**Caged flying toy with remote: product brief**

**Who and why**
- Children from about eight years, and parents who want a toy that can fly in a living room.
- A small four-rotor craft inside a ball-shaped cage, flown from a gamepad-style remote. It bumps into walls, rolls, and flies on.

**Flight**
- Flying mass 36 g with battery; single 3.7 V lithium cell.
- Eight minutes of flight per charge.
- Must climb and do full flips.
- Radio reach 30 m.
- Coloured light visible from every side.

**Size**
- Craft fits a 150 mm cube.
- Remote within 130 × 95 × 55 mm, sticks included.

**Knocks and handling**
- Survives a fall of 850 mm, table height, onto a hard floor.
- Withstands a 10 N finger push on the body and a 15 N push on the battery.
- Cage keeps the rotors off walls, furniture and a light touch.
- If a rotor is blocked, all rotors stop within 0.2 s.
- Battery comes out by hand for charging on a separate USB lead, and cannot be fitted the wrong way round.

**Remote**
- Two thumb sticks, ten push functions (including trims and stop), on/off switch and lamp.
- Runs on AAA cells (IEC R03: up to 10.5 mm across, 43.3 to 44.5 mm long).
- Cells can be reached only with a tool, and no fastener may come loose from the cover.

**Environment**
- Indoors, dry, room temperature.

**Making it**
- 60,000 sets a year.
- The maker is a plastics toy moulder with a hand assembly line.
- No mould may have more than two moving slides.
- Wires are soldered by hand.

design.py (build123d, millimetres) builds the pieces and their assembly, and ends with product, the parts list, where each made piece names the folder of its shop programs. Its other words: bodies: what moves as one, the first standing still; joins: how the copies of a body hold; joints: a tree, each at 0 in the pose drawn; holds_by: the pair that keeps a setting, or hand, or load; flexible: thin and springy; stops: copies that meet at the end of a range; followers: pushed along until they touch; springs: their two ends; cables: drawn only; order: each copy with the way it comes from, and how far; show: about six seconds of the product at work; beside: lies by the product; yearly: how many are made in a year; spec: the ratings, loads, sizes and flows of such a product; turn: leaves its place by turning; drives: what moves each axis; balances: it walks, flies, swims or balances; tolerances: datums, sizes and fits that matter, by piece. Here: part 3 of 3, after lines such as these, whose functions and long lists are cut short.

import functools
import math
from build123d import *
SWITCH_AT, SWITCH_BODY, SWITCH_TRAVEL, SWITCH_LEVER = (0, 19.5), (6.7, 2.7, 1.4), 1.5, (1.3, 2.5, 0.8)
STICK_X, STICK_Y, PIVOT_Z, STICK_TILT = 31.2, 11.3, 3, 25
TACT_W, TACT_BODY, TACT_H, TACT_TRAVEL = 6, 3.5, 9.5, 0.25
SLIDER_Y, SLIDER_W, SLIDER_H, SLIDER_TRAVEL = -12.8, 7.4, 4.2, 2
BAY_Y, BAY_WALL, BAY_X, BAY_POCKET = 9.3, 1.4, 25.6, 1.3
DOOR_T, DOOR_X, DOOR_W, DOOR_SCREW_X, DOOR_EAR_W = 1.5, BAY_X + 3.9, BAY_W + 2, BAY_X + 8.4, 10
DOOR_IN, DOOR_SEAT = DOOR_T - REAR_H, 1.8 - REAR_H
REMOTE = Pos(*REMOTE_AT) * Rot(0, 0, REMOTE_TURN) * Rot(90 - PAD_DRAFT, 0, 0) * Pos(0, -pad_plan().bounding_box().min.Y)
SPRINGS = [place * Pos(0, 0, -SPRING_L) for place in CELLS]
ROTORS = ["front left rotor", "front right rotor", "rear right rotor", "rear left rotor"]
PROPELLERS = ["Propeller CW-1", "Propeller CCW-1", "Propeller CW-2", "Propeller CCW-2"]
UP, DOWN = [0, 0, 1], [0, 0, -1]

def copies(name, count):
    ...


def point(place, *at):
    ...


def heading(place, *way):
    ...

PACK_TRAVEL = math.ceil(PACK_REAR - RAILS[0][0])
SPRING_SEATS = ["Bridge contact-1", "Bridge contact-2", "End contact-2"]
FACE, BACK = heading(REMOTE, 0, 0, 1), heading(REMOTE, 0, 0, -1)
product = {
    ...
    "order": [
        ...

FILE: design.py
        {"put": ["Canopy-1"], "from": UP, "travel": 20},
        {"put": ["Lower body-1"], "from": DOWN, "travel": 50},  # through the hoop, as are its screws and the battery
        {"put": copies("Body screw", 4), "from": DOWN, "travel": 50},
        {"put": PROPELLERS, "from": UP, "travel": 10},
        {"put": ["Upper cage-1"], "from": UP, "travel": 25},
        {"put": copies("Ring screw", 4), "from": DOWN, "travel": 10},
        {"group": "battery pack", "steps": [
            {"put": ["Battery case-1"]},
            {"put": ["LiPo cell-1"], "from": UP, "travel": 12},
            {"put": ["Battery socket-1"], "from": UP, "travel": 8},
            {"put": ["Battery lid-1"], "from": UP, "travel": 8}]},
        {"put": ["@battery pack"], "path": [[0, -PACK_TRAVEL, 0], [0, 0, -4], [0, PACK_TRAVEL - 10, 0], [0, 0, -45]]},
        {"group": "remote board", "steps": [
            {"put": ["Remote board-1"]},
            *[{"put": [f"{name} switch-{k}", f"{name} plunger-{k}"], "from": FACE, "travel": 15} for name, count in (("Tact", 8), ("Shoulder", 2)) for k in range(1, count + 1)],
            {"put": ["Indicator LED-1"], "from": FACE, "travel": 15},
            {"put": ["Remote switch-1", "Remote switch lever-1"], "from": FACE, "travel": 15},
            *[{"put": [f"Stick module-{k}", f"Stick lever-{k}"], "from": FACE, "travel": 15} for k in (1, 2)],
            {"put": copies("Stick cap", 2) + ["Slider-1"], "from": FACE, "travel": 15}]},
        *[{"group": f"contact {k}", "steps": [{"put": [plate]}, {"put": [f"Cell spring-{k}"], "from": heading(place, 0, 0, 1), "travel": 8}]} for k, (plate, place) in enumerate(zip(SPRING_SEATS, SPRINGS), 1)],
        {"group": "remote back", "steps": [{"put": ["Remote rear shell-1"]}, *[{"put": [part], "from": BACK, "travel": 18} for part in ("End contact-1", "@contact 1", "@contact 2", "@contact 3")]]},
        {"group": "remote", "steps": [
            {"put": ["Remote front shell-1"]},
            {"put": copies("Rocker key", 4), "from": BACK, "travel": 15},
            {"put": ["@remote board"], "from": BACK, "travel": 30},
            {"put": copies("Remote screw", 4), "from": BACK, "travel": 10},
            {"put": copies("Shoulder key", 2), "from": BACK, "travel": 15},
            {"put": ["@remote back"], "from": BACK, "travel": 15},
            {"put": copies("Remote screw", 8)[4:], "from": BACK, "travel": 22},
            {"put": copies("AAA cell", 3), "from": BACK, "travel": 15},
            {"put": ["Remote battery door-1"], "turn": {"at": point(REMOTE, -DOOR_X, BAY_Y, DOOR_IN - 0.6), "axis": heading(REMOTE, 0, 1, 0), "angle": 12},
             "path": [heading(REMOTE, 0.7, 0, -0.2), heading(REMOTE, 0.3, 0, -2), heading(REMOTE, 0, 0, -10)]},
            {"put": ["Door screw-1"], "from": BACK, "travel": 10}]},
        {"put": ["@remote"], "from": [-1, 0, 0], "travel": 40},
    ],
    "show": [
        {"move": {"power switch": SWITCH_TRAVEL, "remote switch": SLIDER_TRAVEL}, "seconds": 0.5},
        {"move": {"shoulder key 1": TACT_TRAVEL}, "seconds": 0.2},
        {"move": {"shoulder key 1": 0}, "light": True, "seconds": 0.3},
        *[{"move": {**{rotor: turns * 360 * (1 if k % 2 else -1) for k, rotor in enumerate(ROTORS)}, **sticks}, "seconds": 1.25, "steady": True}
          for turns, sticks in ((2, {"left stick.tilt": STICK_TILT}), (6, {"left stick.tilt": 0, "right stick.lean": STICK_TILT}),
                                (10, {"right stick.lean": -STICK_TILT}), (12, {"right stick.lean": 0, "left stick.tilt": -STICK_TILT}))],
    ],
    "spec": {"grams": 36, "volts": 3.7, "run_hours": 8 / 60, "use": "toy", "drop_mm": 850,
             # a finger on the canopy, the battery pushed home, and full thrust
             "loads": [{"on": "Canopy-1", "newtons": 10, "way": DOWN}, {"on": "Battery case-1", "newtons": 15, "way": [0, 1, 0]},
                       *({"on": propeller, "newtons": 0.18, "way": UP} for propeller in PROPELLERS)]},
}
